**Product**
A small six-axis robot arm for a bench, with a two-jaw air gripper.

**Who needs it, and why**
- Small workshops that load machines and trays by hand and can't justify a full-size robot.
- A specialist maker builds it, and dealers install and service it with ordinary tools.
- It is a cheap product: cost comes before speed and finish.
- Volume: 100 a year.

**Work**
- Payload: 3 kg at the tool flange, hand included.
- Reach from the base axis to the tool flange: at least 600 mm at its widest, and 500 mm with the tool pointing straight down and the fingertips at table height.
- Working area: at least 270° round the base.
- Flange speed at full reach: at least 1 m/s.
- First job: picking up turned steel pins, 18 mm in diameter and 36 mm long, with a 6.5 x 12 mm spigot on top.
- Life: 5,000 h at rated load before a joint is overhauled.

**Fits and supplies**
- Tool face: ISO 9409-1-31.5-4-M5.
- Table: four M10 threads on a 212 mm square. The foot must stay within 260 mm square; cables and air tubes may leave beside or behind it.
- Cabinet supply: 48 V, 1 kW. Air: 5 bar.
- Mass: at most 30 kg, so that two people can place it.

**Safety and service**
- It works behind a guard, in a dry workshop.
- With power off, the arm must not sink.
- A trapped person must be freed without drive power.
- If the control fails, the three large joints must stop before they tear their cables, and the dealer must be able to repair what that stop damages.
- It must know its position after a night switched off.
- Routine renewals in the base must be possible with the arm bolted down.

The designer's answer:

## What 3 kg at full stretch asks of each joint

I allot 1.5 kg to the upper arm, 7 to the elbow with two drives, 2.5 to the forearm and 1.5 to the wrist. Stretched level, their levers from J2 are 130, 277, 478 and 585 mm, and the load's is 682 mm. That makes 61 N m. I allow 70, for cables and a load that hangs beyond the flange.

A motor gives its torque x ratio x 0.7 efficiency, which I round down for J4 to J6:

| Joint | Standing load, N m | Motor and gearing | Rated, N m | Speed |
|---|---|---|---|---|
| J1 | none on a level table | 1.27 x 101 x 0.7 | 90 | 120°/s |
| J2 | 70 | same | 90 | 120°/s |
| J3 | 24 | 0.64 x 79 x 0.7 | 35 | 150°/s |
| J4 | 6 | 0.32 x 49 x 0.7 | 10 | 180°/s |
| J5 | 5 | same | 10 | 180°/s |
| J6 | 1.5, load 50 mm off axis | 0.16 x 49 x 0.7 | 5 | 300°/s |

Peaks are limited to twice the rating. J1 swings about 3 kg m², which 90 N m brings to full speed in 0.07 s.

## Choices that shape the arm

| Question | Chosen | Rejected, and why |
|---|---|---|
| Gearing | Own cycloidal reducers, one stage | Bought strain-wave units have less backlash, but put the main cost of a cheap arm in a supplier's hands. Planetary gears need several stages for 101:1 |
| Elbow's side | Back over the shoulder | Hung outward, J4 would lie 264 mm off the base's middle plane; now it is 27 |
| Wrist | Block on one side of the forearm | A fork needs a second bearing. The 95 mm offset raises the payload's part of J4's load only from 4.0 to 4.9 N m |
| Drives | A board beside each motor | Drives in the cabinet send ten leads through J1: 168 mm² of cable in a 201 mm² bore |
| Links | Milled plate and sawn profile | Castings need many patterns at 100 a year, and milling at every seat anyway |

Folding the elbow over the shoulder costs travel: J3 can go back only 22° from parallel.

## One reducer in three gear sizes

An eccentric shaft drives two discs, 180° apart, inside a fixed lobed ring. The large ring has 102 lobes on a 90 mm circle, so each lobe is only 1.5 mm across. I cut them in one piece with the ring, as 102 loose pins of that size would be hard to hold.

Few lobes carry at once. I estimate 1,410 MPa at 90 N m, near the 1,500 or so at which hard bearing steel pits. So ring and discs are 100Cr6 at 60 HRC, and the lobes are wire-cut after the quench. That suits 600 rings and 1,200 discs a year, and needs no form tool.

Eight pins take the discs' slow turn to a carrier on a crossed roller bearing. Two of them run on into the link: at 180 N m each takes 180 / (2 x 0.029) = 3.1 kN, or 62 MPa in shear. Two 4 mm dowels on a 100 mm circle take the reaction, 1.8 kN each.

J4 has the small gearing behind a wider bearing. The overhung forearm loads it with 16 N m standing, and an estimated 53 N m in an emergency stop.

## Where each motor fits

- **J2, J3:** in line. The 118 mm J2 motor ends 7.5 mm short of the shoulder cover's inside.
- **J1, J4:** beside a hollow reducer, with a 1:1 belt, so that cables pass through the joint.
- **J5:** reducer and motor in line need 135.5 mm, and the forearm is 82 mm wide. The motor lies lengthwise behind mitre gears. Each gear butts on its shaft's end, so the mesh needs no setting.
- **J6:** in line, inside the wrist.

## Links as boxes

The upper arm is a channel closed by a 14 mm deep lid. The offset masses twist it with about 22 N m. Left open, its thin middle (134 mm long, torsion constant 1,300 mm⁴) could twist by some 5°; closed, the twist is negligible.

| Pieces | Material | Process |
|---|---|---|
| Base, decks, drive plates, arm, forearm, wrist, lids | 6061-T6 | milled |
| Pedestal shells, J3 box, shoulder and elbow covers | 6063-T6 | extruded, sawn, machined |
| Connector panel, hatches | 5052-H32 | laser-cut |
| Lobed rings, discs | 100Cr6 | turned, hardened, ground, wire-cut |
| Eccentric shafts | 16MnCr5 | turned, case-hardened, ground |
| Reducer housings and input covers | 6061-T6 | turned |
| Carriers; output flanges | 42CrMo4; 7075-T6 | turned |
| Tool flange | C45 | turned |
| Stop tab, clamp rings | S235 | laser-cut |
| Fingers, swivel bushes; cable tubes | acetal | milled; turned |

Inside corners suit 12 and 16 mm cutters where pockets are deep. Profile walls are 2.5 or 3 mm, with screw ribs along their length.

Motors, bearings, roller cages, seals, belts, mitre gears, conduit, the gripper and its check valve are bought.

## Stops, brakes and release

At J1, J2 and J3 a lug beside the reducer runs in a hidden groove of the neighbouring link, and meets its stop about 1° beyond the range. J1 and J3 have polyurethane buffers. J2 has a mild steel tab that bends at an estimated 3 to 4.5 kN. The stretched arm brings 0.5 x 3 x 2.09² = 7 J at full speed, and some 8 J with its motor; the tab should take that in 4 mm.

J2 to J5 have spring-applied brakes on their motors. J2's must hold 70 / 101 = 0.7 N m. Four buttons above the plug release them one at a time. If the mains have failed, a trapped person can't wait until a battery is fetched, so the cabinet holds one of 24 V and 1.2 Ah, kept charged and wired to the buttons. One brake draws 0.3 A, so it lasts some 1.2 / 0.3 = 4 h.

## Cables and air

A power and a bus cable run from board to board. They pass through tubes in J1, J4 and J5, and outside J2 and J3 in conduit with swivelling elbows. The air tubes are tied to those two elbows only. The slack beyond serves J4 to J6, so nobody may tie the tubes to the wrist. Beside it, the gripper's check valve hangs free in both.

## Assembly and service

J1 hangs from the top plate, and four long bolts close the pedestal from below. The elbow is built on the bench. The J5 motor goes in after its board is plugged, since it covers the plugs. One hatch reaches the encoder battery and the J1 board, another the J1 belt.

## Check against the brief

| Target | Verdict |
|---|---|
| 3 kg | Met for the drives, with the load's centre up to 100 mm beyond the flange; J4 is then tightest, with about 8.5 of 10 N m |
| Reach 600 / 500 mm | Met: 693 / 552 mm |
| 270° | Met: 300°, if the air tubes have slack on the table |
| 1 m/s | Met: 2.09 rad/s x 0.693 m = 1.45 m/s |
| Pins | Met: 2 x 0.15 x 34 N = 10 N of grip on 0.75 N of weight |
| 5,000 h | To be tested; I estimate 6,500 h for the large cam bearing. The lobes' estimated 1,410 MPa is only 6% under the pitting limit, so how they share the load has to be worked out first, and the rating lowered if the pressure proves higher |
| Tool face, table, foot | Met; the foot is 236 mm square, and the plug stands out behind it |
| 48 V, 1 kW | Not shown at rated load: 558 W / 0.7 = 797 W at the motors' shafts, or some 940 W if motors and drives are 85% efficient, plus 4 x 24 V x 0.3 A = 29 W for the brakes. At 80% it would be missed, so the draw has to be measured and the controller must cap the joints' total. Peaks on several joints need limiting |
| 5 bar | Met: the gripper takes 1 to 7 bar. With plain tubes the gripper would let go if the air fails, so a pilot-operated check valve in the closing tube keeps the jaws shut; the opening tube runs through the same block and unlocks it. With the air off, its hand vent frees a finger. Some 0.1 m of tube lies between valve and gripper, and if that tears, the jaws still let go, so the guard must be able to stop a flying pin |
| 30 kg | Met on estimate: 22 kg budgeted, and up to 25 expected |
| No sinking | J2 to J5 to be tested with the bought brakes. Not met at J6: it has none, and an off-centre load may turn when its axis lies level. It needs a braked motor, released by J5's button; that is some 33 mm longer, crowds the wrist's cables and would strike the motor plug on its board, so the wrist must grow. How, has to be worked out: a hand 33 mm further out would bring J4 from 8.5 to some 9.4 of its 10 N m, before the brake's own weight |
| Freeing a person | Not met at J2 and J3: their brakes can be released, but someone must then support the arm, or it drops on the person. Relays must close that motor's windings through resistors, sized to let the arm sink slowly and still be pushed; the resistors' size and the relays' room on the two boards have to be worked out. To be tested at every joint: once released, it must be pushed by hand against its gearing |
| Stops | J1 and J3 to be tested at 3,000 motor rpm, which a failed control can reach. Not met at J2: a runaway motor at its peak pushes with 180 / 0.043 = 4.2 kN and the stretched arm's weight with 70 / 0.043 = 1.6 kN, which go on bending the tab; at 3,000 rpm, or 178°/s, the arm also brings 0.5 x 3 x 3.11² = 14.5 J, twice the 7 J above. End switches must cut J2's motor and set its brake without the controller, early enough to slow the arm before the tab; their place, and the travel they cost, have to be worked out. The dealer can renew the tab and the buffers, which are separate pieces; that lugs and reducers survive such a stop is still to be tested, and any that don't must be strengthened |
| Position kept | Met while the battery lasts: 2.4 Ah / 0.2 mA = 12,000 h, and it is changed yearly; zero marks recover it |
| Base renewals | Met for battery and belt; to change the belt, the two trunk cables are untied, unplugged and passed through it |
| Ordinary tools | Met for screws and nuts, which take hex keys and spanners. The reducers are shrunk together, so the dealer must exchange them whole |
| Dry workshop | Met; the boxes aren't splashproof |
| Low cost | Not costed; made and bought pieces have to be priced for 100 arms a year |

Weak spots that stay open:
- Cold backlash is about 8 arcmin at J1 and J2, 10 at J3 and 14 beyond. J1's alone is 1.6 mm at full reach, so fine placing must approach from one side.
- At the 180 N m peak the large lobes see an estimated 1,820 MPa, above the pitting limit. Such peaks are for stops and collisions, not for each cycle, so the controller must hold working cycles to 90 N m.
- The controller must narrow J3's range at extreme J2 angles, where elbow meets shoulder or hand meets pedestal.
- The air loop swings wide, so a new program first runs slowly.

Three changes called for above are still to be worked out: J6's brake, the relays for J2 and J3, and J2's end switches. The model below lacks them, and I won't release the arm until it has all three.

design.py (build123d, millimetres) builds the pieces and their assembly, and ends with product, the parts list, where each made piece names the folder of its shop programs. Its other words: bodies: what moves as one, the first standing still; joins: how the copies of a body hold; joints: a tree, each at 0 in the pose drawn; couples: gears, screws, belts and cables; cables: drawn only; order: each copy with the way it comes from, and how far; show: about six seconds of the product at work; stands: false if it is held, hung or bolted down; mounted: what a wall, door or bench holds; yearly: how many are made in a year; spec: the ratings, loads, sizes and flows of such a product; drives: what moves each axis; tools: tool points with their payload; tolerances: datums, sizes and fits that matter, by piece. Part 1 of 4:

FILE: design.py
"""Six-axis box-link robot arm with its maker's own cycloidal reducers, and a two-jaw air gripper."""

import math
from functools import cache
from typing import NamedTuple

from build123d import *


# ---------------------------------------------------------------- sizes

EDGE, SEAM, LEAD = 2, 0.6, 0.5  # chamfers: outer edges, seams, lead-ins
GAP, RECESS = 3, 2  # air between two links; depth of a link's pilot recess
WALL, SKIN = 3, 2.5  # loaded walls; covers and lids
RIB_R, RIB_BLEND = 4.5, 1.5  # screw ribs of the extruded shells
POCKET_R, DEEP_R = 6.5, 8.5  # inside corners for the 12 and the 16 mm cutter
PLAY, SLIP, PRESS = 0.03, 0.05, 0.02  # taken off a pilot; added to a dowel's loose hole; taken off a tight one

J1_POSE, J2_POSE, J3_POSE, J5_POSE, J6_POSE = -13, 40.5, 108, 31.5, 17  # J3 from the forearm parallel to the upper arm
J1_RANGE, J2_RANGE, J4_RANGE, J5_RANGE, J6_RANGE = 150, 100, 150, 110, 180  # each way
J3_RANGE = (-22, 160)  # backward, the elbow's cover comes down on the shoulder; forward
OVERRUN, STOP_PLAY, STOP_FLOOR = 1, 0.5, 4  # degrees from the end of a range to its buffer; round a stop lug; under its groove
STOP_COLLAR, BUFFER_GRIP = (95, 2.5), 0.2  # carries the lug of J2 over the reducer's nose; taken off a buffer's hole
MARK = (11, 2, 1)  # zero marks: length, width and depth of a groove in both links of each joint

# Pedestal: J1 is the z axis, and the arm's front is -x.
PED, PED_X, PED_TOP = 192, 25, 205
PED_SEAMS = (107, 127)
PED_RIB_PITCH, PED_RIB_AT, TIE_AT, TIE_RIB_R = 52, 90.5, 88.5, 6.5
BASE, BASE_T, BASE_HOLE, BASE_HOLES, BASE_DOWEL, BASE_POCKET = 236, 10, 11, 212, 6, 170
BASE_NOTCH, BASE_DOWEL_Y = (152, 20), 86  # between its four feet
HATCH, HATCH_Z, HATCH_HOLES, HATCH_WINDOW = (160, 86, 2), 58, (150, 70), (140, 68)  # for the battery, plugs and board of J1
BELT_HATCH, BELT_HATCH_PLACE, BELT_HATCH_HOLES, BELT_WINDOW = (130, 66, 2), (42, 162), (120, 56), (110, 48)  # level with the belt of J1
PED_SEAT = (87, 18)  # milled into the upper shell's ribs for the top plate's pilot: half its width, corner radius
RIM, DECK_T = 4, 6  # rim of a drive plate; the J1 motor deck
J1_MOTOR_AT, J1_PLATE, J1_PLATE_LOCKS = (60, 45), (92, 62, 6), ((-38, 20), (38, 20), (38, -20))
CELL, CELL_PLACE, CLIP_T = (14.5, 50.5), (-15, 66), 1.2  # AA size cell for the encoders, behind the hatch
TAKE_UP, SLACKEN = 3, 10  # belt tension slots; the J1 motor comes in so far that its belt lifts over the pulleys' flanges
PLUG_AT, PLUG_HOLES, PLUG_WINDOW = (20, 46), (70, 32), (52, 35)  # size 6B bulkhead housing
PANEL, PANEL_UP, PANEL_HOLES, PANEL_WINDOW = (108, 86, 3), 13, (96, 72), (82, 70)  # its middle lies PANEL_UP above the plug's
RELEASE, RELEASE_PITCH, RELEASE_UP = (12, 16, 5), 20, 36  # brake release buttons above the plug: thread, length of body and of tags

# Shoulder: origin on J1 in the pedestal's top face.
SH_X, SH_Y, SH_TOP, SH_SEAM, J2_Z, J2_PLATE_T = 72, 89, 206, 64, 141, 41
SH_SCREW_X, SH_SCREW_Z, SH_LID_X, SH_LID_Y = 65, (98, 136, 194), 66, (-12, 83)
FOOT_PAD, FOOT_WELL, FOOT_POSTS, FOOT_POST_X = 7, 84, (-80, -57), 64
HOLDER_Z, HOLDER_HOLES, HOLDER_TILT = 33, (72, 34), 13
HOLDER_BLOCK, HOLDER_CAP_HOLES = (50, 58, 14), (34, 50)
HOLDER_SPIGOT = 25  # lines the cable hole

# Upper arm: origin on J2, z along the arm.
ARM_L, ARM_W, ARM_T, ARM_LID_T = 260, 100, 53, 14
ARM_SCREW_Z, LID_INSET = (-45.5, 6, 130, 254, 305.5), 4.5
ARM_PAD, ARM_PAD_L = 7, (68, 58)  # round J2 and J3
ARM_CABLES, ARM_CABLE_Y, STAND_OFF_Z = ((3, 6), (-4, 4.5)), 19, (95, 170)  # x and diameter of the rail and the bus
TRUNK_CABLES, TRUNK_TIE_AT = ((3, 7), (-4, 4.5)), ((-70, 70), (5, 55))  # the same through J1; y and z of its ties on both front walls
EARTH, FOOT_EARTH, LUG_T, LUG_L = (34, 60), (47, 12), 0.8, 14  # earth screws of the arm and the shoulder, on bare metal
ARM_IN = -SH_Y - GAP
ARM_OUT = ARM_IN - ARM_T
ARM_SEAM = ARM_OUT + ARM_LID_T
BUSH, BUSH_T, BUSH_HOLES = 56, 8, 46
SWIVEL_RING, SWIVEL_COLLAR, NECK = 34, (40, 2), 27
CONDUIT, CONDUIT_BORE, CONDUIT_PITCH, CONDUIT_OFF, CABLE_HOLE = 28.5, 23, 4, 40, 22  # size 23 corrugated conduit
SWIVEL_TUBE, SWIVEL_MOUTH, SWIVEL_DEPTH, SWIVEL_BEND = 34, 76, 24, 26
SLEEVE, LATCH = (43, 37, 7), (12, 24, 1)  # of the swivel elbow: diameter, length, from its mouth; the window of its latch
CONDUIT_TIE_W, CONDUIT_TIE_AT = 2.5, (12, 9)  # on which ridge of each conduit

# Elbow: origin on J3, the forearm toward -x.
EL_X, EL_Z, EL_NEAR, EL_FAR = 63, 61, -SH_Y, 76
EL_DECK, EL_TOP, EL_BACK, J4_SEAM, J4_Y, J4_Z = 73, 170, 138, -36, 27, 123
EL_RIB_X, EL_RIB_Z = 57.5, (-47, 0, 47)
EL_SEAT, EL_BEAD = (54, 57.5, 8), (38, 2)  # milled into the box's ribs and beads for the J3 plate's pilot; x and height of the beads
EL_LID_X, EL_LID_INSET, EL_FRONT_Z, EL_SLOT_Y = (-45, 33, 115), 6.5, (92, 150), (-17, 9)
SOCKET_Z, SOCKET_HOLES = 114, (54, 32)
EL_FLOOR, J4_FLANGES, J4_BELT_SPAN, J4_MOTOR_X = 4, (8, 7), 60, 2.5
J4_RELIEF = 3.5  # in the cover's far rib, for the back of the J4 reducer
LEAD_WINDOW, CABLE_SLOT = (-30, 14, 4, 60), 11  # for the leads of the J3 motor; behind the conduit socket
EL_MID = (EL_NEAR + EL_FAR) / 2

# Forearm: origin on J4 in the elbow's front face.
FA, FA_SEAM, FA_TIP, J5_X = 41, -20, -237, -194
FA_SCREW_X, FA_TIP_INSET = (-54, -106, -158, -210), 4
FA_TIP_WALL, FA_TONGUE, FA_PAD, FA_PAD_X, ROOT_PAD = 6.5, 12, 6, -150, 6
MITRE_TEETH, MITRE_MODULE, MITRE_FACE, MITRE_Y = 28, 1, 6, -18
MITRE_HUB, MITRE_SHOULDER = 24, 12  # each gear butts on its shaft's end, so far from the apex
CASE_FLANGE, CASE_RIM, CASE_FLOOR, CASE_WALL = (58, 6), 2, 8.7, 1.5  # gear case; both floors lie CASE_FLOOR from the apex
BRACKET_AXIS, BRACKET_T, BRACKET_W, BRACKET_FOOT, BRACKET_SLOTS = 53, 5, 44, (21, 62), 51

# Wrist: origin on J5 in the forearm's middle plane.
WR_X, WR_TOP, WR_SEAM, WR_BOTTOM, WR_HUB_T, WR_W = 41, 41, -93, -120, 13, 76
WR_NEAR = FA + GAP + WR_HUB_T
J6_Y = WR_NEAR + WR_W / 2
WR_SCREW_Z, WR_PILOT = (-76, WR_TOP - LID_INSET), 22
HUB_DOWEL_Z, WR_DOWEL_Z, CUP_DOWEL_Y = -30, -68, J6_Y - 22

# Tool: origin on J6 in the wrist's lower face.
FLANGE_D = 50
ISO_RIM, ISO_Z, ISO_PCD, ISO_RECESS, ISO_DOWEL = (40, 6), -17, 31.5, (20, 4), (5, 6)  # ISO 9409-1-31.5-4-M5
BLOCK, BLOCK_TOP, BLOCK_BOTTOM, BLOCK_WEB, BLOCK_BORE = 71, -4, -43, 8, 48
ADAPTER_D, ADAPTER_T, ADAPTER_PCD = 68, 9, 58
GRIPPER, GUIDE, GRIPPER_HOLES, GRIPPER_PORTS = (30.6, 23.6, 42.5), (38, 20, 7.5), 22, (-8, -19)
GRIPPER_PILOT, GRIPPER_DOWEL = (17, 2), (11, 7)  # in its mounting face
GRIPPER_SIDE_HOLE, GRIPPER_FACE_PINS, GRIPPER_PLUG = (4, -36), (21, -38), (-6, -5)  # diameter, z; pitch, z; y, z
JAW, JAW_X, JAW_HOLES = (5, 8, 15), 7.5, (-4, -11)
JAW_OPEN, JAW_RESERVE = 2.5, 0.5  # a jaw's stroke of 3: outward from the work, and what is left to squeeze it
FINGER, FINGER_X, FINGER_GRIP, PIN = (12, 24, 42), 3.5, 14, (18, 36)
TIE_W, TIE_GAP = 3.6, 0.4  # a cable tie's width; between two tied air tubes
HANGER_Y, HANGER_R, HANGER_TURNS = 29, 30, (0, 215)  # where the air tubes are tied to each conduit's elbow: along its neck, beside it and round it
GRIPPER_Z = BLOCK_BOTTOM - ADAPTER_T
JAW_Z = GRIPPER_Z - GRIPPER[2] - GUIDE[2]

# Servo drive board, one beside each motor
BOARD, BOARD_T, BOARD_HOLES, BOSS_R, BOSS_H = (70, 50), 1.6, (62, 42), 3.5, 5
BOARD_PLUGS = {"power in": (-19.5, -21, 12), "power out": (19.5, -21, 12), "motor": (0, -16, 16.5), "bus in": (-31, 9, 6), "bus out": (31, 9, 6),
               "encoder": (0, 21, 6), "battery": (31, -12.5, 6)}  # x, y, top
MOTOR_PLUGS_APART = 7.8  # a motor's lead ends in two plugs: phases; brake and earth

# Cycloidal reducers. z = 0 is the face that is bolted to the link; the output points to +z.
THROW, LOBE_R, LOBE_FLANK = 0.3, 0.75, 63  # a lobe is round for LOBE_FLANK degrees each way
# Rings and discs are of bearing steel at 60 HRC. Their lobes are wire-cut after the quench.
# The plays take up 0.008 of error and a disc 25 K warmer than its ring. Cold, they leave 8 arcmin of backlash in size L, 10 in M and 14 in S.
BUSH_PLAY, PIN_PLAY, CAM_PLAY = 0.01, 0.025, 0.012  # off a bush; in its bore, which runs 0.01 to 0.02 free on an m6 pin; off a cam
RING_PRESS = 0.03  # added to the lobed ring
PILOT_ZONE, DOWEL_ZONE = 0.03, 0.02  # position tolerances of the pilot and the dowel holes, in lobed ring and housing
PINS, LONG_PINS, PIN_PRESS, PIN_SLIP, PIN_OUT = 8, (0, 4), 0.01, 0.02, 0.4  # the long pins run on through the flange and into the link
LIP, LIP_L, FACE_RELIEF, FLAT = 2, 3.5, 0.8, 0.3
NIP, CARRIER_NIP, STEP_RELIEF = 0.03, 0.005, 0.5  # on the crossed roller bearing's outer and inner ring; the housing stops short of its face
RIM_RELIEF = 0.5  # between the fixed lobed ring and a carrier's rim that overhangs it
COVER_PRESS = {42: 0.032, 32: 0.026, 26: 0.022}  # off the aluminium cover's seat for a C3 bearing: within N7, and tight when hot
SHIM, END_FLOAT, JOURNAL_PLAY, TAIL_PLAY = 0.5, 0.1, 0.005, 0.02  # the eccentric shaft slides in its bearings; taken off a pulley's seat
TIMING_HOLE, TIMING_INSET = 2, 4  # the holes of a reducer's two discs stand opposite each other
MOUNT_ANGLES, CASE_ANGLES, DOWEL_ANGLES = tuple(range(30, 360, 60)), (60, 240), (165, 345)


class Frame(NamedTuple):
    """The standard face of a servo motor."""
    side: float
    pilot: float
    pcd: float
    flange: float
    shaft_l: float
    encoder_l: float
    brake_l: float


class Motor(NamedTuple):
    name: str
    frame: Frame
    watts: int
    torque: float
    shaft: float
    key: float
    length: float
    brake: bool
    grams: int

    @property
    def stator_l(self):
        return self.length - self.frame.encoder_l - self.brake * self.frame.brake_l


FRAME_60, FRAME_40 = Frame(60, 50, 70, 7, 30, 24, 30), Frame(40, 30, 46, 5, 25, 18, 33)
MOTOR_400 = Motor("400 W", FRAME_60, 400, 1.27, 14, 5, 88, False, 1100)
MOTOR_400B = Motor("400 W braked", FRAME_60, 400, 1.27, 14, 5, 118, True, 1500)
MOTOR_200B = Motor("200 W braked", FRAME_60, 200, 0.64, 11, 4, 101, True, 1100)
MOTOR_100B = Motor("100 W braked", FRAME_40, 100, 0.32, 8, 3, 101, True, 600)
MOTOR_50 = Motor("50 W", FRAME_40, 50, 0.16, 8, 3, 54, False, 290)
J5_MOTOR_OFF = MITRE_SHOULDER + FRAME_40.shaft_l


class Stop(NamedTuple):
    """A lug beside the reducer runs in a hidden groove of the driven link, between two buffers or both sides of a tab."""
    radius: float
    buffer: float  # its diameter, and the groove's width
    reach: float  # of the lug into the groove
    middle: float  # the lug's angle, and half its arc
    half: float
    travel: tuple

    @property
    def depth(self):
        return self.reach + STOP_PLAY

    @property
    def pad(self):
        return self.depth + STOP_FLOOR

    @property
    def ends(self):
        """The buffers' angles in the driven link."""
        beyond = self.half + OVERRUN + math.degrees(math.asin(self.buffer / 2 / self.radius))
        return self.middle + self.travel[0] - beyond, self.middle + self.travel[1] + beyond

    @property
    def rib(self):
        """The radii of the rib that backs the groove."""
        return self.radius - self.buffer / 2 - STOP_FLOOR, self.radius + self.buffer / 2 + STOP_FLOOR


# End stops of J1 to J3
J1_STOP = Stop(radius=60, buffer=12, reach=5, middle=0, half=8.5, travel=(-J1_RANGE, J1_RANGE))
J2_STOP = Stop(radius=43, buffer=8, reach=8, middle=-90, half=74, travel=(-J2_RANGE, J2_RANGE))
J3_STOP = Stop(radius=43, buffer=8, reach=8, middle=120, half=24, travel=(J3_RANGE[0] - 90, J3_RANGE[1] - 90))
# The lug of J2 meets a mild steel tab, which bends at 3 to 4.5 kN and takes the 8 J of a full-speed overrun in 4 mm; it is then renewed.
TAB_T, TAB_TIP, TAB_ROOT, TAB_L, TAB_FOOT, TAB_R = 8, 7, 12, 23, (36, 12), 4.5
TAB_SCREW_X, TAB_SWING, TAB_PLAY = 12, 10, 0.15  # its pocket is 2 x TAB_SWING wide
TAB_Z = J2_STOP.radius + TAB_L + TAB_FOOT[1] / 2


class Hollow(NamedTuple):
    """A hollow input shaft, with the cable tube in it and a tail for a pulley or gear."""
    bore: float
    tube: float
    tube_bore: float
    screw_z: float
    end: float
    tube_end: float
    neck: float  # of the tube, in the driven link


class Reducer(NamedTuple):
    name: str
    lobes: int  # of the ring; a disc has one less, which is the ratio
    pitch_r: float
    ring_d: float
    ring_t: float
    cross: tuple  # crossed roller bearing: bore, outside, width
    clamp: tuple  # its clamp ring: bore, outside, thickness
    hub: float
    seal: tuple  # output seal: outside, width
    nose: float
    wall: float  # of the link that carries it
    m: int
    pcd: float
    link_m: int
    link_pcd: float  # of the link's screws and the output pins
    cam: tuple  # roller cage: bore, outside, number and length of the rollers
    shim: float
    journal: tuple  # ball bearings: bore, outside, width
    input_seal: tuple  # outside, width
    pin: float
    pin_l: tuple  # short, long
    bush: float
    cover_t: float
    motor: Motor
    screws: tuple  # lengths: to the link, case, flange
    hollow: Hollow
    light: tuple  # lightening holes of the disc: diameter, circle
    mesh_play: float  # taken off the disc's pitch radius
    dowel: tuple  # for the reaction torque: diameter, length, how far it enters the link, depth of its hole there
    boss: float  # of the input cover; it carries a motor or pilots a gear case
    o_ring_z: float
    mounts: tuple = MOUNT_ANGLES

    @property
    def ring_front(self):
        return -self.cross[2] - self.clamp[2]

    @property
    def disc_t(self):
        return self.ring_t / 2 - END_FLOAT

    @property
    def cam_w(self):
        return (self.ring_t - END_FLOAT) / 2

    @property
    def middle(self):
        return self.ring_front - self.ring_t / 2

    @property
    def shoulder(self):
        """From the middle of the ring to each journal bearing."""
        return self.ring_t / 2 + SHIM

    @property
    def motor_face(self):
        return self.middle - self.shoulder - self.journal[2] - self.input_seal[1] - 4

    @property
    def top(self):
        return self.wall + GAP + RECESS

    @property
    def journal_seat(self):
        return self.journal[1] - (PRESS if self.journal[1] > 30 else 0.012)

    @property
    def inside_lobes(self):
        """The diameter that may turn level with the lobed ring's face."""
        return 2 * (self.pitch_r - 2 * LOBE_R)


LARGE = Reducer(
    "L", lobes=102, pitch_r=45, ring_d=107, ring_t=13, cross=(70, 86, 8), clamp=(81, 93, 3.5), hub=75, seal=(85, 6), nose=92, wall=8,
    m=4, pcd=100, link_m=5, link_pcd=58, cam=(30, 40, 18, 5), shim=35, journal=(25, 42, 9), input_seal=(33, 4), pin=8, pin_l=(24, 45), bush=10.4,
    cover_t=4, motor=MOTOR_400, screws=(35, 25, 16), light=(10, 66), mesh_play=0.02, dowel=(4, 24, 5, 6), boss=78, o_ring_z=2,
    mounts=(*MOUNT_ANGLES, 120, 300), hollow=Hollow(bore=19, tube=18, tube_bore=16, screw_z=-63.5, end=-67, tube_end=-70, neck=5))
MEDIUM = Reducer(
    "M", lobes=80, pitch_r=40, ring_d=97, ring_t=12, cross=(60, 76, 8), clamp=(71, 83, 3.5), hub=65, seal=(75, 6), nose=82, wall=8,
    m=4, pcd=90, link_m=4, link_pcd=49, cam=(24, 32, 17, 4), shim=28, journal=(20, 32, 7), input_seal=(28, 4), pin=6, pin_l=(22, 45), bush=8.4,
    cover_t=4, motor=MOTOR_200B, screws=(35, 25, 16), light=(8, 58), mesh_play=0.02, dowel=(4, 24, 5, 6), boss=78, o_ring_z=2,
    hollow=None)
SMALL = Reducer(
    "S", lobes=50, pitch_r=25, ring_d=68, ring_t=9, cross=(40, 51, 5), clamp=(47, 55, 2), hub=45, seal=(52, 4), nose=56, wall=6,
    m=3, pcd=62, link_m=3, link_pcd=33, cam=(19, 23, 22, 3), shim=22, journal=(17, 26, 5), input_seal=(23, 3), pin=4, pin_l=(16, 32), bush=5.6,
    cover_t=3, motor=MOTOR_50, screws=(25, 16, 12), light=None, mesh_play=0.015, dowel=(3, 16, 4, 6), boss=54, o_ring_z=1,
    hollow=Hollow(bore=14.4, tube=13.6, tube_bore=12, screw_z=-33.5, end=-41, tube_end=-46, neck=14))
# J4 carries forearm, wrist and load overhung: the gearing of size S behind a wider output bearing, of 7.2 kN static rating.
WIDE = SMALL._replace(
    name="W", ring_d=82, cross=(50, 66, 8), clamp=(61, 69, 3.5), hub=55, seal=(63, 5), nose=70, pcd=76, pin_l=(20, 36), screws=(30, 20, 16),
    dowel=(3, 20, 4, 6), boss=36, o_ring_z=3, hollow=SMALL.hollow._replace(screw_z=-38, end=-45.5, tube_end=-50.5, neck=5))
BEARINGS = {(25, 42, 9): "6905", (20, 32, 7): "6804", (17, 26, 5): "6803"}


class Belt(NamedTuple):
    """An HTD belt drive, 1 to 1."""
    pitch: int
    teeth: int
    width: float
    span: float
    line: float  # from the pulley's rim to the pitch line
    groove: float
    back: float
    hub: tuple
    screw: int

    @property
    def rim(self):
        return self.pitch * self.teeth / (2 * math.pi) - self.line


BELT_5M, BELT_3M = Belt(5, 26, 10, math.hypot(*J1_MOTOR_AT), 0.57, 1.6, 1.7, (35, 7), 4), Belt(3, 36, 6, J4_BELT_SPAN, 0.38, 0.9, 1.2, (25, 6), 3)

# ---------------------------------------------------------------- frames of the links

WAYS = {"+x": (1, 0, 0), "-x": (-1, 0, 0), "+y": (0, 1, 0), "-y": (0, -1, 0), "+z": (0, 0, 1), "-z": (0, 0, -1)}


def facing(way, x=0, y=0, z=0):
    """A place on a face whose outward normal is way."""
    return Plane((x, y, z), x_dir=(0, 1, 0) if way[1] == "x" else (1, 0, 0), z_dir=WAYS[way]).location


def circle(at, pcd, angles, z=0):
    return [at * Rot(0, 0, a) * Pos(pcd / 2, 0, z) for a in angles]


def grid(at, pitch, z=0):
    return [at * Pos(i * pitch[0] / 2, j * pitch[1] / 2, z) for i in (-1, 1) for j in (-1, 1)]


HERE = Location()
SHOULDER = Pos(0, 0, PED_TOP) * Rot(0, 0, J1_POSE)
ARM = SHOULDER * Pos(0, 0, J2_Z) * Rot(0, -J2_POSE, 0)
ELBOW = ARM * Pos(0, 0, ARM_L) * Rot(0, 90 - J3_POSE, 0)
FOREARM = ELBOW * Pos(-EL_X, J4_Y, J4_Z)
WRIST = FOREARM * Pos(J5_X, 0, 0) * Rot(0, 90 - J5_POSE, 0)
TOOL = WRIST * Pos(0, J6_Y, WR_BOTTOM) * Rot(0, 0, J6_POSE)

# Each joint's place on the link that holds its reducer, and on the link that its flange drives.
J1_DRIVE, J1_DRIVEN = facing("+z", z=PED_TOP), facing("+z", z=GAP)
J2_DRIVE, J2_DRIVEN = facing("-y", 0, -SH_Y, J2_Z), facing("-y", 0, ARM_IN, 0)
J3_DRIVE, J3_DRIVEN = facing("-y", 0, EL_NEAR, 0), facing("-y", 0, ARM_IN, ARM_L)
J4_DRIVE, J4_DRIVEN = facing("-x", -EL_X, J4_Y, J4_Z), facing("-x", -GAP)
J5_DRIVE, J5_DRIVEN = facing("+y", J5_X, FA, 0) * Rot(0, 0, 45), facing("+y", 0, FA + GAP, 0)
J6_DRIVE, J6_DRIVEN = facing("-z", 0, J6_Y, WR_BOTTOM), facing("-z", z=-GAP)


def zero_marks(drive, driven, angle, radius):
    """A joint's two marks, z outward. They lie across the narrower link's edge, and line up when the links stand square."""
    return circle(drive, 2 * radius, [angle])[0], circle(driven, 2 * radius, [angle])[0] * Rot(180, 0, 0)


MARKS = {"J1": zero_marks(J1_DRIVE, J1_DRIVEN, 90, SH_Y), "J2": zero_marks(J2_DRIVE, J2_DRIVEN, 90, SH_TOP - J2_Z),
         "J3": zero_marks(J3_DRIVE, J3_DRIVEN, -90, EL_Z), "J4": zero_marks(J4_DRIVE, J4_DRIVEN, 0, FA),
         "J5": zero_marks(facing("+y", J5_X, FA, 0), J5_DRIVEN, 0, WR_X - EDGE), "J6": zero_marks(J6_DRIVE, facing("-z", z=BLOCK_TOP), 0, BLOCK / 2)}

J1_BOARD = facing("+z", -15, -45, WALL + BOSS_H) * Rot(0, 0, 180)
J2_BOARD = facing("+z", 0, 56, GAP + J1_STOP.pad + BOSS_H)
J3_BOARD, J4_BOARD = (facing("+z", x, 28, EL_DECK) * Rot(0, 0, a) for x, a in ((45, -90), (100, 90)))
J5_BOARD = facing("-y", -95, FA - WALL - BOSS_H, 7) * Rot(0, 0, 180)  # its tall plugs stand in the lane beside the motor
J6_BOARD = facing("-y", 0, WR_NEAR + WR_W - SKIN - BOSS_H, 1)

J1_PLATE_AT = facing("+z", *J1_MOTOR_AT, PED_SEAMS[1] - DECK_T - J1_PLATE[2])
J4_BRACKET = Plane((J4_MOTOR_X, J4_Y - J4_BELT_SPAN, J4_Z), x_dir=(0, -1, 0), z_dir=WAYS["-x"]).location
CASE_AT, APEX = facing("+y", J5_X, MITRE_Y, 0), MITRE_Y - FA + SMALL.wall  # the mitre gears' apex: in the forearm, and along the reducer
CASE_FACE, CASE_MOTOR = SMALL.motor_face - APEX, facing("-x", J5_MOTOR_OFF)
CELL_AT = facing("+z", *CELL_PLACE, WALL)
PANEL_AT, HATCH_AT = facing("+x", PED_X + PED / 2, *PLUG_AT), facing("+y", PED_X, PED / 2, HATCH_Z)
BELT_HATCH_AT, PANEL_MID = facing("+y", BELT_HATCH_PLACE[0], PED / 2, BELT_HATCH_PLACE[1]), Pos(0, PANEL_UP)
RELEASE_AT = [Pos((k - 1.5) * RELEASE_PITCH, RELEASE_UP, PANEL[2]) for k in range(4)]
TRUNK_TIES = facing("+x", PED_X - PED / 2 + WALL, *TRUNK_TIE_AT[0]), facing("+x", WALL - SH_X, *TRUNK_TIE_AT[1]) * Rot(0, 0, -90)
TAB_AT = J2_DRIVEN * Pos(0, 0, WALL)
HOLDER_AT, SOCKET_AT = facing("-y", 0, -SH_Y, HOLDER_Z), facing("-y", 0, EL_NEAR, SOCKET_Z)
SWIVELS = [facing("-y", 0, ARM_OUT, z) for z in (0, ARM_L)]
FINGER_AT = [Rot(0, 0, a) * Pos(0, 0, JAW_Z) for a in (0, 180)]

# ---------------------------------------------------------------- screws and pins

CAP, BUTTON, FLUSH, SET = "ISO4762", "ISO7380", "ISO10642", "ISO4026"
PITCH = {3: 0.5, 4: 0.7, 5: 0.8, 6: 1}
CLEARANCE = {3: 3.4, 4: 4.5, 5: 5.5, 6: 6.6}
COUNTERBORE = {3: 6, 4: 8, 5: 9.5, 6: 11}
CAP_HEAD = {3: 5.5, 4: 7, 5: 8.5, 6: 10}


class Screws(NamedTuple):
    """A pattern of screws. Each place lies on the outer face, z outward; the head bears sunk below it."""
    kind: str
    m: int
    length: float
    grip: float  # from the head to the tapped piece
    places: list
    sunk: float = 0
    through: float = 0  # thickness of the tapped piece, if the thread runs through it


def board_screws(at, through):
    return Screws(CAP, 3, 8, BOARD_T, grid(at, BOARD_HOLES, BOARD_T), through=through)


def motor_screws(at, frame, length, through=0):
    return Screws(CAP, 4, length, frame.flange, circle(at * Pos(0, 0, -frame.flange) * Rot(180, 0, 0), frame.pcd, range(45, 360, 90)),
                  through=through)


def mount_screws(r, drive):
    back = r.ring_front - r.ring_t - r.cover_t
    return Screws(CAP, r.m, r.screws[0], -back, [p * Rot(180, 0, 0) for p in circle(drive, r.pcd, r.mounts, back - r.wall)], through=r.wall)


def case_screws(r):
    grip = r.ring_t + r.cover_t
    return Screws(CAP, r.m, r.screws[1], grip, [p * Rot(180, 0, 0) for p in circle(HERE, r.pcd, CASE_ANGLES, r.ring_front - grip)],
                  through=-r.ring_front)


def flange_screws(r):
    sunk = r.link_m + 0.5
    return Screws(CAP, r.link_m, r.screws[2], r.top - sunk, circle(HERE, r.link_pcd, (0, 180), r.top), sunk, -r.ring_front)


def link_screws(r, driven, pad, length, angles=(45, 90, 135, 225, 270, 315), sunk=0):
    return Screws(CAP, r.link_m, length, pad - RECESS + r.top, circle(driven, r.link_pcd, angles, pad + sunk), sunk)


def pin_places(r, z=0, which=range(PINS), at=HERE):
    return circle(at, r.link_pcd, [(k + 0.5) * 360 / PINS for k in which], z)


def dowel_places(r, z=0, at=HERE):
    return circle(at, r.pcd, DOWEL_ANGLES, z)


def buffer_places(stop, driven):
    """On the driven link's face, z outward."""
    return [p * Rot(180, 0, 0) for p in circle(driven, 2 * stop.radius, stop.ends)]


PED_RIBS = [p for k in (-PED_RIB_PITCH, 0, PED_RIB_PITCH) for s in (-PED_RIB_AT, PED_RIB_AT) for p in ((PED_X + k, s), (PED_X + s, k))]
PED_DOWELS, BASE_DOWELS = ([(PED_X + s * k, s * PED_RIB_AT) for s in (-1, 1)] for k in (0, PED_RIB_PITCH))
TOP_SCREWS = Screws(FLUSH, 4, 12, RIM, [facing("+z", *p, PED_TOP) for p in PED_RIBS])
TIE_BOLTS = Screws(CAP, 6, 130, PED_SEAMS[1] - 6.5, grid(facing("-z", PED_X), (2 * TIE_AT, 2 * TIE_AT)), 6.5)
# The jack screw draws the J1 motor back from outside; three screws in the deck's slots, reached through the belt hatch, lock it.
J1_PLATE_SCREWS = Screws(CAP, 4, 12, DECK_T, [J1_PLATE_AT * Pos(*p, J1_PLATE[2] + DECK_T) for p in J1_PLATE_LOCKS], through=J1_PLATE[2])
JACK_SCREW = Screws(CAP, 3, 25, PED_X + PED / 2 - J1_MOTOR_AT[0] - J1_PLATE[0] / 2,
                    [facing("+x", PED_X + PED / 2, J1_MOTOR_AT[1], J1_PLATE_AT.position.Z + J1_PLATE[2] / 2)])
J1_MOTOR_SCREWS = motor_screws(J1_PLATE_AT, FRAME_60, 12, J1_PLATE[2])
PANEL_SCREWS = Screws(BUTTON, 3, 6, PANEL[2], grid(PANEL_AT * PANEL_MID, PANEL_HOLES, PANEL[2]), through=WALL)
HATCH_SCREWS = Screws(BUTTON, 3, 5, HATCH[2], grid(HATCH_AT, HATCH_HOLES, HATCH[2]), through=WALL)
BELT_HATCH_SCREWS = Screws(BUTTON, 3, 5, BELT_HATCH[2], grid(BELT_HATCH_AT, BELT_HATCH_HOLES, BELT_HATCH[2]), through=WALL)
PLUG_SCREWS = Screws(CAP, 4, 14, PANEL[2] + 5, grid(PANEL_AT, PLUG_HOLES, PANEL[2] + 5))

J1_SCREWS = link_screws(LARGE, J1_DRIVEN, FOOT_PAD, 25)
FOOT_BOLTS = Screws(CAP, 6, 65, SH_SEAM - GAP - 6.5, [facing("-z", s * FOOT_POST_X, y, GAP) for s in (-1, 1) for y in FOOT_POSTS], 6.5)
FOOT_DOWELS = [(s * FOOT_POST_X, sum(FOOT_POSTS) / 2) for s in (-1, 1)]
SH_SCREWS = Screws(CAP, 4, 45, J2_PLATE_T - 4.5, [facing("-y", s * SH_SCREW_X, -SH_Y, z) for s in (-1, 1) for z in SH_SCREW_Z], 4.5)
SH_LID_SCREWS = Screws(BUTTON, 4, 10, SKIN, [facing("+z", s * SH_LID_X, y, SH_TOP) for s in (-1, 1) for y in SH_LID_Y])
HOLDER_SCREWS = Screws(CAP, 5, 12, 5, grid(HOLDER_AT, HOLDER_HOLES, 5), through=LARGE.wall)
FOOT_EARTH_AT = facing("+z", *FOOT_EARTH, GAP + J1_STOP.pad)
FOOT_EARTH_SCREW = Screws(CAP, 4, 6, LUG_T, [FOOT_EARTH_AT * Pos(0, 0, LUG_T)], through=J1_STOP.pad)

J2_SCREWS, J3_SCREWS = link_screws(LARGE, J2_DRIVEN, ARM_PAD, 25), link_screws(MEDIUM, J3_DRIVEN, ARM_PAD, 25)
EARTH_AT = facing("-y", EARTH[0], ARM_IN - ARM_PAD, EARTH[1]) * Rot(0, 0, 180)
EARTH_SCREW = Screws(CAP, 4, 6, LUG_T, [EARTH_AT * Pos(0, 0, LUG_T)], through=ARM_PAD)
TAB_SCREWS = Screws(FLUSH, 3, 10, WALL, [facing("+y", s * TAB_SCREW_X, ARM_IN, TAB_Z) for s in (-1, 1)], through=TAB_T)
ARM_BOSSES = [(s * (ARM_W / 2 - LID_INSET), z) for s in (-1, 1) for z in ARM_SCREW_Z]
ARM_LID_SCREWS = Screws(CAP, 3, 16, ARM_LID_T - 3.5, [facing("-y", x, ARM_OUT, z) for x, z in ARM_BOSSES], 3.5)
BUSH_SCREWS = Screws(FLUSH, 3, 10, SKIN, grid(HERE, (BUSH_HOLES, BUSH_HOLES)), through=BUSH_T)

EL_RIBS = [(s * EL_RIB_X, z) for s in (-1, 1) for z in EL_RIB_Z]
J3_PLATE_SCREWS = Screws(FLUSH, 4, 14, RIM, [facing("-y", x, EL_NEAR, z) for x, z in EL_RIBS])
J3_LID_SCREWS = Screws(BUTTON, 4, 10, SKIN, [facing("+y", x, EL_FAR, z) for x, z in EL_RIBS])
DECK_FRONT = [(-EL_RIB_X - 1, y) for y in EL_SLOT_Y]
DECK_BACK = [(EL_RIB_X + 1, y) for y in (-68, EL_MID - 6, 52)]
DECK_SCREWS = Screws(CAP, 4, 10, EL_FLOOR, [facing("+z", *p, EL_Z + EL_FLOOR) for p in DECK_FRONT + DECK_BACK])
DECK_DOWELS = [(-EL_RIB_X, -50), (-EL_RIB_X, 44)]
J4_PLATE_SCREWS = Screws(CAP, 4, 16, J4_FLANGES[0], [facing("+z", EL_LID_X[0] - 1, y, EL_DECK + J4_FLANGES[0]) for y in (-66, -28, 2, 56)],
                         through=EL_DECK - EL_Z)
EL_SIDES = (EL_NEAR + EL_LID_INSET, EL_FAR - EL_LID_INSET)
EL_LID_RIBS = [(x, y) for x in EL_LID_X[1:] for y in EL_SIDES]
EL_LID_FRONT = Screws(BUTTON, 3, 8, SKIN, [facing("+z", EL_LID_X[0], y, EL_TOP) for y in (*EL_SIDES, EL_MID)])
EL_LID_BACK = Screws(BUTTON, 3, 8, SKIN, [facing("+z", *p, EL_TOP) for p in EL_LID_RIBS])
EL_FRONT_SCREWS = Screws(CAP, 3, 30, EL_X + J4_SEAM - 3.5, [facing("-x", -EL_X, y, z) for y in EL_SIDES for z in EL_FRONT_Z], 3.5)
EL_UNDER_SCREWS = Screws(CAP, 3, 16, EL_DECK - EL_Z - 3.5, [facing("-z", EL_LID_X[2], y, EL_Z) for y in EL_SIDES], 3.5)
SOCKET_SCREWS = Screws(CAP, 4, 10, 4, grid(SOCKET_AT, SOCKET_HOLES, 4), through=12)
BRACKET_SLOT_AT = [facing("+y", s * BRACKET_SLOTS / 2, BRACKET_T - BRACKET_AXIS, -10) for s in (-1, 1)]
J4_BRACKET_SCREWS = Screws(CAP, 4, 10, BRACKET_T, [J4_BRACKET * p for p in BRACKET_SLOT_AT], through=J4_Z - BRACKET_AXIS - EL_Z)
BRACKET_MOTOR_SCREWS = motor_screws(HERE, FRAME_40, 10, BRACKET_T)

J4_SCREWS = link_screws(WIDE, J4_DRIVEN, ROOT_PAD, 20)
FA_BOSSES = [(x, s * (FA - LID_INSET)) for x in FA_SCREW_X for s in (-1, 1)]
FA_LID_SCREWS = Screws(FLUSH, 3, 8, SKIN, [facing("-y", x, -FA, z) for x, z in FA_BOSSES + [(FA_TIP + FA_TIP_INSET, 0)]])
TONGUE_NEAR = Screws(FLUSH, 3, 8, SKIN, [facing("-y", FA_SEAM - FA_TONGUE / 2, -FA, z) for z in (-20, 0, 20)], through=10)
TONGUE_FAR = Screws(FLUSH, 3, 10, WALL, [facing("+y", FA_SEAM - FA_TONGUE / 2, FA, z) for z in (-20, 0, 20)], through=10)
TONGUE_SIDES = Screws(FLUSH, 3, 10, WALL, [facing("-z", FA_SEAM - FA_TONGUE / 2, y, -FA) for y in (-20, 20)], through=10)
CASE_SCREWS = Screws(CAP, 4, 12, CASE_FLANGE[1], circle(facing("-z", z=CASE_FACE - CASE_FLANGE[1]), FRAME_40.pcd, (90, 180, 270)))
CASE_MOTOR_SCREWS = motor_screws(CASE_MOTOR, FRAME_40, 10)

J5_SCREWS = link_screws(SMALL, J5_DRIVEN, WR_HUB_T + SKIN, 30)
WR_SCREWS = Screws(CAP, 3, 40, WR_W / 2 - 3.5, [facing("+y", s * (WR_X - LID_INSET), WR_NEAR + WR_W, z) for s in (-1, 1) for z in WR_SCREW_Z], 3.5)
CUP_SCREWS = Screws(CAP, 3, 30, WR_SEAM - WR_BOTTOM - 3.5, grid(J6_DRIVE, (2 * (WR_X - LID_INSET) - 1, WR_W - 12)), 3.5)
HUB_DOWEL = facing("+y", 0, WR_NEAR, HUB_DOWEL_Z)
WR_DOWELS = [facing("+y", s * (WR_X - LID_INSET), J6_Y, WR_DOWEL_Z) for s in (-1, 1)]
CUP_DOWELS = [facing("+z", s * (WR_X - LID_INSET), CUP_DOWEL_Y, WR_SEAM) for s in (-1, 1)]

J6_SCREWS = link_screws(SMALL, J6_DRIVEN, 6, 20, (45, 135, 225), -ISO_Z - GAP - 6)
# Set screws close the three threads of J6's carrier that the tool flange leaves free, and keep the grease in
J6_PLUGS = Screws(SET, SMALL.link_m, 5, 0, circle(J6_DRIVEN, SMALL.link_pcd, (90, 270, 315), RECESS - SMALL.top), 1)
ISO_SCREWS = Screws(CAP, 5, 14, BLOCK_WEB, circle(facing("-z", z=ISO_Z - BLOCK_WEB), ISO_PCD, range(0, 360, 90)))
ISO_PIN_AT = facing("-z", z=ISO_Z) * Rot(0, 0, 315) * Pos(ISO_PCD / 2, 0, 0)
ADAPTER_SCREWS = Screws(CAP, 4, 12, ADAPTER_T - 4.5, circle(facing("-z", z=GRIPPER_Z), ADAPTER_PCD, range(45, 360, 90)), 4.5)
GRIPPER_SCREWS = Screws(CAP, 4, 16, ADAPTER_T, circle(facing("+z", z=BLOCK_BOTTOM), GRIPPER_HOLES, (0, 180)))
ADAPTER_DOWEL, GRIPPER_PIN = facing("+z", ADAPTER_PCD / 2, 0, BLOCK_BOTTOM), facing("-z", *GRIPPER_DOWEL, GRIPPER_Z)
FINGER_SCREWS = Screws(CAP, 3, 8, FINGER_X + FINGER[0] - JAW_X - JAW[0], [facing("+x", FINGER_X + FINGER[0], 0, z) for z in JAW_HOLES],
                       through=JAW[0])

# ---------------------------------------------------------------- features

BELOW, ABOVE = (Align.CENTER, Align.CENTER, Align.MAX), (Align.CENTER, Align.CENTER, Align.MIN)


def drill(places, d, depth, start=0):
    with Locations([p * Pos(0, 0, -start) for p in places]):
        Cylinder(d / 2, depth, align=BELOW, mode=Mode.SUBTRACT)


def sink(places, mouth, d):
    with Locations(places):
        Cone(d / 2, mouth / 2, (mouth - d) / 2, align=BELOW, mode=Mode.SUBTRACT)


def bore(at, d, depth):
    """A seat with a lead-in."""
    drill([at], d, depth)
    sink([at], d + 2 * LEAD, d)


def clear(s):
    """The holes that a pattern of screws passes through."""
    drill(s.places, CLEARANCE[s.m], s.sunk + s.grip)
    if s.sunk:
        drill(s.places, COUNTERBORE[s.m], s.sunk)
    if s.kind == FLUSH:
        sink(s.places, 2.24 * s.m, CLEARANCE[s.m])


def tap(s):
    """The threads of a pattern of screws."""
    depth = s.through or s.length - s.grip + 1.5 * PITCH[s.m]
    drill(s.places, s.m, depth, s.sunk + s.grip)
    if not s.through:
        drill(s.places, s.m - PITCH[s.m], depth + 2 * PITCH[s.m], s.sunk + s.grip)


def box(x0, x1, y0, y1, z0, z1, mode=Mode.ADD):
    with Locations(((x0 + x1) / 2, (y0 + y1) / 2, (z0 + z1) / 2)):
        return Box(abs(x1 - x0), abs(y1 - y0), abs(z1 - z0), mode=mode)


def prism(sketch, axis, start, end, mode=Mode.SUBTRACT):
    """Extrudes a sketch whose coordinates are the two other axes, in their order."""
    low, high = sorted((start, end))
    plane = {"x": Plane.YZ.offset(low), "y": Plane.XZ.offset(-high), "z": Plane.XY.offset(low)}[axis]
    extrude(plane * sketch, amount=high - low, dir=plane.z_dir, mode=mode)


def room(u0, u1, v0, v1, r, bosses=()):
    """A pocket's outline with corners of radius r, also round its bosses (u, v, radius)."""
    with BuildSketch() as outline:
        with Locations(((u0 + u1) / 2, (v0 + v1) / 2)):
            Rectangle(u1 - u0 - 2 * r, v1 - v0 - 2 * r)
        for u, v, radius in bosses:
            with Locations((u, v)):
                Circle(radius + r, mode=Mode.SUBTRACT)
        offset(outline.faces().sort_by(SortBy.AREA)[-1], amount=r, kind=Kind.ARC, mode=Mode.REPLACE)
    return outline.sketch


def bosses_at(points, radius):
    return [(u, v, radius) for u, v in points]


def board_bosses(at, axes="XY"):
    return [(getattr(p.position, axes[0]), getattr(p.position, axes[1]), BOSS_R) for p in grid(at, BOARD_HOLES)]


def posts(places, radius, height):
    with Locations(places):
        Cylinder(radius, height, align=BELOW)


def turned(points):
    """Revolves an outline of (diameter, z) about the z axis; a third number chamfers that corner."""
    corners, outline = [Vector(p[0] / 2, p[1]) for p in points], []
    for k, (p, corner) in enumerate(zip(points, corners)):
        beside = (corners[k - 1], corners[(k + 1) % len(corners)])
        outline += [corner + (q - corner).normalized() * p[2] for q in beside] if len(p) > 2 else [corner]
    with BuildSketch(Plane.XZ) as half:
        Polygon(*[(p.X, p.Y) for p in outline], align=None)
    revolve(half.sketch, axis=Axis.Z)


def seam(part, axis, end):
    """Breaks the outline of a face that meets the next piece."""
    chamfer(part.faces().sort_by(axis)[end].outer_wire().edges(), SEAM)


def drive_seat(r, drive):
    """Takes a reducer from inside: the bore for its nose, the threads, and holes for its two dowels."""
    bore(drive * Pos(0, 0, -r.wall) * Rot(180, 0, 0), r.nose, r.wall)
    tap(mount_screws(r, drive))
    mating_holes(dowel_places(r, -r.wall, drive), r.dowel[0], r.dowel[3])


def driven_seat(r, driven, screws, pad, hollow=False):
    """Sits on a reducer's flange: pilot recess, screw holes, holes for the two long pins, and cable way."""
    bore(driven * Rot(180, 0, 0), r.hub, RECESS)
    clear(screws)
    drill(pin_places(r, pad, LONG_PINS, driven), r.pin + PIN_SLIP, pad)
    if hollow:
        bore(driven * Pos(0, 0, pad), r.hollow.tube, pad)


def mating_holes(places, d, depth):
    """The loose holes for dowels that stand out of the next piece at places."""
    drill([p * Rot(180, 0, 0) for p in places], d + SLIP, depth)


def zero_mark(at):
    with BuildSketch(at) as groove:
        SlotOverall(*MARK[:2])
    extrude(groove.sketch, amount=MARK[2], dir=-at.z_axis.direction, mode=Mode.SUBTRACT)


def stop_lug(stop, drive, bore_d=0):
    outer, inner = stop.radius + stop.buffer / 2 - STOP_PLAY, max(stop.radius - stop.buffer / 2, bore_d / 2) + STOP_PLAY
    with BuildSketch(drive) as lug:
        Circle(outer)
        Circle(inner, mode=Mode.SUBTRACT)
        Polygon((0, 0), *[tuple(Vector(2 * outer, 0).rotate(Axis.Z, stop.middle + k * stop.half))[:2] for k in (-1, 0, 1)], align=None,
                mode=Mode.INTERSECT)
    extrude(lug.sketch, amount=GAP + stop.reach, dir=drive.z_axis.direction)


def stop_groove(stop, driven):
    start, end = stop.ends
    with BuildSketch(driven) as groove:
        with BuildLine(mode=Mode.PRIVATE) as middle:
            CenterArc((0, 0), stop.radius, start, end - start)
        SlotArc(middle.wire(), stop.buffer)
    extrude(groove.sketch, amount=stop.depth, dir=driven.z_axis.direction, mode=Mode.SUBTRACT)
    drill(buffer_places(stop, driven), stop.buffer - BUFFER_GRIP, stop.pad)

@cache
def skin(x0, x1, y0, y1, z0, z1):
    """The outside of a link: a box with all twelve edges chamfered."""
    limits = {"x": (x0, x1), "y": (y0, y1), "z": (z0, z1)}
    with BuildPart() as body:
        for axis in "xyz":
            (u0, u1), (v0, v1) = (limits[other] for other in "xyz" if other != axis)
            with BuildSketch(mode=Mode.PRIVATE) as section:
                with Locations(((u0 + u1) / 2, (v0 + v1) / 2)):
                    Rectangle(u1 - u0, v1 - v0)
                chamfer(section.vertices(), EDGE)
            prism(section.sketch, axis, *limits[axis], mode=Mode.ADD if axis == "x" else Mode.INTERSECT)
    return body.part


def cut_from(outside, x=(-500, 500), y=(-500, 500), z=(-500, 500)):
    """Starts a piece as a slice of its link's skin."""
    add(skin(*outside))
    box(*x, *y, *z, mode=Mode.INTERSECT)


PED_SKIN = (PED_X - PED / 2, PED_X + PED / 2, -PED / 2, PED / 2, 0, PED_TOP)
SH_SKIN = (-SH_X, SH_X, -SH_Y, SH_Y, GAP, SH_TOP)
ARM_SKIN = (-ARM_W / 2, ARM_W / 2, ARM_OUT, ARM_IN, -ARM_W / 2, ARM_L + ARM_W / 2)
J3_SKIN = (-EL_X, EL_X, EL_NEAR, EL_FAR, -EL_Z, EL_TOP)
J4_SKIN = (-EL_X, EL_BACK, EL_NEAR, EL_FAR, -EL_Z, EL_TOP)
FA_SKIN = (FA_TIP, -GAP, -FA, FA, -FA, FA)
WR_SKIN = (-WR_X, WR_X, WR_NEAR, WR_NEAR + WR_W, WR_BOTTOM, WR_TOP)

# ---------------------------------------------------------------- pedestal

TIE_RIBS = bosses_at([(p.position.X, p.position.Y) for p in TIE_BOLTS.places], TIE_RIB_R)
PED_INSIDE = (PED_X - PED / 2 + WALL, PED_X + PED / 2 - WALL, -PED / 2 + WALL, PED / 2 - WALL)


def dowel_holes(points, way, z, d, depth):
    drill([facing(way, *p, z) for p in points], d, depth)


def make_base_plate():
    with BuildPart() as plate:
        with BuildSketch():
            with Locations((PED_X, 0)):
                RectangleRounded(BASE, BASE, 8)
                with PolarLocations(BASE / 2, 4):
                    RectangleRounded(2 * BASE_NOTCH[1], BASE_NOTCH[0], 10, mode=Mode.SUBTRACT)
        extrude(amount=BASE_T)
        prism(room(PED_X - BASE_POCKET / 2, PED_X + BASE_POCKET / 2, -BASE_POCKET / 2, BASE_POCKET / 2, 16), "z", WALL, BASE_T)
        posts(grid(J1_BOARD, BOARD_HOLES), BOSS_R, BOSS_H)
        tap(board_screws(J1_BOARD, WALL + BOSS_H))
        drill(grid(facing("+z", PED_X, 0, BASE_T), (BASE_HOLES, BASE_HOLES)), BASE_HOLE, BASE_T)
        dowel_holes([(PED_X + s * BASE_HOLES / 2, s * BASE_DOWEL_Y) for s in (-1, 1)], "+z", BASE_T, BASE_DOWEL + SLIP, BASE_T)
        dowel_holes(BASE_DOWELS, "+z", BASE_T, 4 - PRESS, BASE_T)
        clear(TIE_BOLTS)
    return plate.part


def shell(z0, z1):
    """A length of the pedestal's extruded profile."""
    cut_from(PED_SKIN, z=(z0, z1))
    prism(room(*PED_INSIDE, RIB_BLEND, bosses_at(PED_RIBS, RIB_R) + TIE_RIBS), "z", z0, z1)


def make_lower_shell():
    with BuildPart() as lower:
        shell(BASE_T, PED_SEAMS[0])
        clear(TIE_BOLTS)
        dowel_holes(BASE_DOWELS, "-z", BASE_T, 4 + SLIP, 6)
        dowel_holes(PED_DOWELS, "+z", PED_SEAMS[0], 4 + SLIP, 6)
        y, z = PLUG_AT[0], PLUG_AT[1] + PANEL_UP
        w, h = PANEL_WINDOW
        prism(room(y - w / 2, y + w / 2, z - h / 2, z + h / 2, 4.5), "x", PED_X + PED / 2 - 12, PED_X + PED / 2)
        tap(PANEL_SCREWS)
        w, h = HATCH_WINDOW
        prism(room(PED_X - w / 2, PED_X + w / 2, HATCH_Z - h / 2, HATCH_Z + h / 2, 8), "y", PED / 2 - 12, PED / 2)
        tap(HATCH_SCREWS)
    return lower.part


def make_motor_deck():
    low, high = PED_SEAMS
    x, y = J1_MOTOR_AT
    with BuildPart() as deck:
        cut_from(PED_SKIN, z=PED_SEAMS)
        seam(deck, Axis.Z, 0)
        seam(deck, Axis.Z, -1)
        prism(room(*PED_INSIDE, POCKET_R, bosses_at(PED_DOWELS, RIB_R) + TIE_RIBS), "z", low, high - DECK_T)
        prism(room(x - SLACKEN - 23, x + TAKE_UP + 23, y - 23, y + 23, 20), "z", low, high)
        prism(room(PED_X - 84, PED_X + 84, -84, 8, 12), "z", low, high)
        prism(room(PED_X - 84, 4, -16, 84, 12), "z", low, high)
        prism(room(-20, 16, -16, 20, 12), "z", low, high)
        with BuildSketch(*[p * Pos((TAKE_UP - SLACKEN) / 2, 0) for p in J1_PLATE_SCREWS.places]):
            SlotCenterToCenter(TAKE_UP + SLACKEN, CLEARANCE[4])
        extrude(amount=-DECK_T, mode=Mode.SUBTRACT)
        drill(JACK_SCREW.places, CLEARANCE[JACK_SCREW.m], WALL)
        clear(TIE_BOLTS)
        dowel_holes(PED_DOWELS, "+z", high, 4 - PRESS, high - low)
    return deck.part


def pedestal_seat(play=0):
    half, r = (size - play for size in PED_SEAT)
    return room(PED_X - half, PED_X + half, -half, half, r)


def make_upper_shell():
    with BuildPart() as upper:
        shell(PED_SEAMS[1], PED_TOP - RIM)
        tap(TIE_BOLTS)
        tap(TOP_SCREWS)
        dowel_holes(PED_DOWELS, "-z", PED_SEAMS[1], 4 + SLIP, 6)
        prism(pedestal_seat(), "z", PED_TOP - LARGE.wall - LEAD, PED_TOP)
        (x, z), (w, h) = BELT_HATCH_PLACE, BELT_WINDOW
        prism(room(x - w / 2, x + w / 2, z - h / 2, z + h / 2, 8), "y", PED / 2 - 12, PED / 2)
        tap(BELT_HATCH_SCREWS)
    return upper.part


def make_top_plate():
    land = PED_SEAT[0]
    with BuildPart() as plate:
        cut_from(PED_SKIN, z=(PED_TOP - RIM, PED_TOP))
        prism(pedestal_seat(SLIP), "z", PED_TOP - LARGE.wall, PED_TOP - RIM, Mode.ADD)
        prism(room(PED_X - land + 5, PED_X + land - 5, 5 - land, land - 5, POCKET_R + 6, [(0, 0, J1_STOP.rib[1])]), "z", PED_TOP - LARGE.wall,
              PED_TOP - RIM)
        drive_seat(LARGE, J1_DRIVE)
        stop_lug(J1_STOP, J1_DRIVE)
        clear(TOP_SCREWS)
        zero_mark(MARKS["J1"][0])
    return plate.part


def make_j1_motor_plate():
    with BuildPart() as plate:
        with BuildSketch(J1_PLATE_AT):
            RectangleRounded(*J1_PLATE[:2], 6)
        extrude(amount=J1_PLATE[2])
        bore(J1_PLATE_AT * Rot(180, 0, 0), FRAME_60.pilot, J1_PLATE[2])
        tap(J1_MOTOR_SCREWS)
        tap(J1_PLATE_SCREWS)
        tap(JACK_SCREW._replace(length=JACK_SCREW.length + TAKE_UP))
    return plate.part


def make_connector_panel():
    with BuildPart() as panel:
        with BuildSketch():
            with Locations(PANEL_MID):
                RectangleRounded(*PANEL[:2], 4)
            RectangleRounded(*PLUG_WINDOW, 2, mode=Mode.SUBTRACT)
        extrude(amount=PANEL[2])
        drill(grid(PANEL_MID, PANEL_HOLES, PANEL[2]), CLEARANCE[3], PANEL[2])
        drill(RELEASE_AT, RELEASE[0] + 0.2, PANEL[2])
        drill(grid(HERE, PLUG_HOLES, PANEL[2]), CLEARANCE[4], PANEL[2])
    return panel.part


def make_hatch(size, holes):
    with BuildPart() as hatch:
        with BuildSketch():
            RectangleRounded(*size[:2], 4)
        extrude(amount=size[2])
        drill(grid(HERE, holes, size[2]), CLEARANCE[3], size[2])
    return hatch.part


# ---------------------------------------------------------------- shoulder

J2_SEAM = J2_PLATE_T - SH_Y


def make_shoulder_foot():
    inside = (WALL - SH_X, SH_X - WALL, LARGE.wall - SH_Y, SH_Y - WALL)
    pillars = [(s * FOOT_POST_X, y, 6.5) for s in (-1, 1) for y in (*FOOT_POSTS, sum(FOOT_POSTS) / 2)]
    bosses = board_bosses(J2_BOARD)[1::2]
    with BuildPart() as foot:
        cut_from(SH_SKIN, z=(GAP, SH_SEAM))
        seam(foot, Axis.Z, -1)
        prism(room(*inside, DEEP_R, pillars), "z", J2_BOARD.position.Z, SH_SEAM)
        prism(room(*inside, DEEP_R, pillars + bosses), "z", GAP + J1_STOP.pad, SH_SEAM)
        for corner in ((inside[0], -DEEP_R), (DEEP_R, inside[1])):
            prism(room(*corner, 0, inside[3], DEEP_R, bosses + [(0, 0, J1_STOP.rib[1])]), "z", GAP + WALL, SH_SEAM)
        drill([Pos(0, 0, SH_SEAM)], FOOT_WELL, SH_SEAM - GAP - FOOT_PAD)
        posts(grid(J2_BOARD, BOARD_HOLES)[::2], BOSS_R, BOSS_H)
        driven_seat(LARGE, J1_DRIVEN, J1_SCREWS, FOOT_PAD, hollow=True)
        stop_groove(J1_STOP, J1_DRIVEN)
        tap(FOOT_EARTH_SCREW)
        clear(FOOT_BOLTS)
        dowel_holes(FOOT_DOWELS, "+z", SH_SEAM, 4 - PRESS, 7)
        tap(board_screws(J2_BOARD, J2_BOARD.position.Z - GAP))
        bore(HOLDER_AT, HOLDER_SPIGOT, LARGE.wall)
        tap(HOLDER_SCREWS)
        zero_mark(MARKS["J1"][1])
    return foot.part


def make_j2_plate():
    bosses = [(s * SH_SCREW_X, z, 5.5) for s in (-1, 1) for z in SH_SCREW_Z] + [(s * FOOT_POST_X, SH_SEAM + z, 8) for s in (-1, 1) for z in (4, 13)]
    with BuildPart() as plate:
        cut_from(SH_SKIN, y=(-SH_Y, J2_SEAM), z=(SH_SEAM, SH_TOP))
        seam(plate, Axis.Y, -1)
        prism(room(WALL - SH_X, SH_X - WALL, SH_SEAM + WALL, SH_TOP - WALL, POCKET_R, bosses), "y", LARGE.wall - SH_Y, J2_SEAM)
        collar, high = STOP_COLLAR
        posts([J2_DRIVE * Pos(0, 0, high)], collar / 2, high)
        stop_lug(J2_STOP, J2_DRIVE)
        drive_seat(LARGE, J2_DRIVE)
        drill([J2_DRIVE * Pos(0, 0, 0.3)], LARGE.nose, 0.3)
        drill([J2_DRIVE * Pos(0, 0, high)], 2 * (J2_STOP.radius + STOP_PLAY) - J2_STOP.buffer, high)
        clear(SH_SCREWS)
        tap(FOOT_BOLTS)
        dowel_holes(FOOT_DOWELS, "-z", SH_SEAM, 4 + SLIP, 6)
        zero_mark(MARKS["J2"][0])
    return plate.part


def make_shoulder_cover():
    ribs = [(s * SH_LID_X, y, RIB_R) for s in (-1, 1) for y in SH_LID_Y]
    ribs += [(s * (SH_SCREW_X + 1), J2_SEAM + y, 5.5) for s in (-1, 1) for y in (0, 5, 10)]
    with BuildPart() as cover:
        cut_from(SH_SKIN, y=(J2_SEAM, SH_Y), z=(SH_SEAM, SH_TOP - SKIN))
        prism(room(SKIN - SH_X, SH_X - SKIN, J2_SEAM - 20, SH_Y - SKIN, RIB_BLEND, ribs), "z", SH_SEAM, SH_TOP)
        tap(SH_SCREWS)
        tap(SH_LID_SCREWS)
    return cover.part


def make_shoulder_lid():
    with BuildPart() as lid:
        cut_from(SH_SKIN, y=(J2_SEAM, SH_Y), z=(SH_TOP - SKIN, SH_TOP))
        clear(SH_LID_SCREWS)
    return lid.part


# ---------------------------------------------------------------- upper arm

ARM_INSIDE = (SKIN - ARM_W / 2, ARM_W / 2 - SKIN, SKIN - ARM_W / 2, ARM_L + ARM_W / 2 - SKIN)
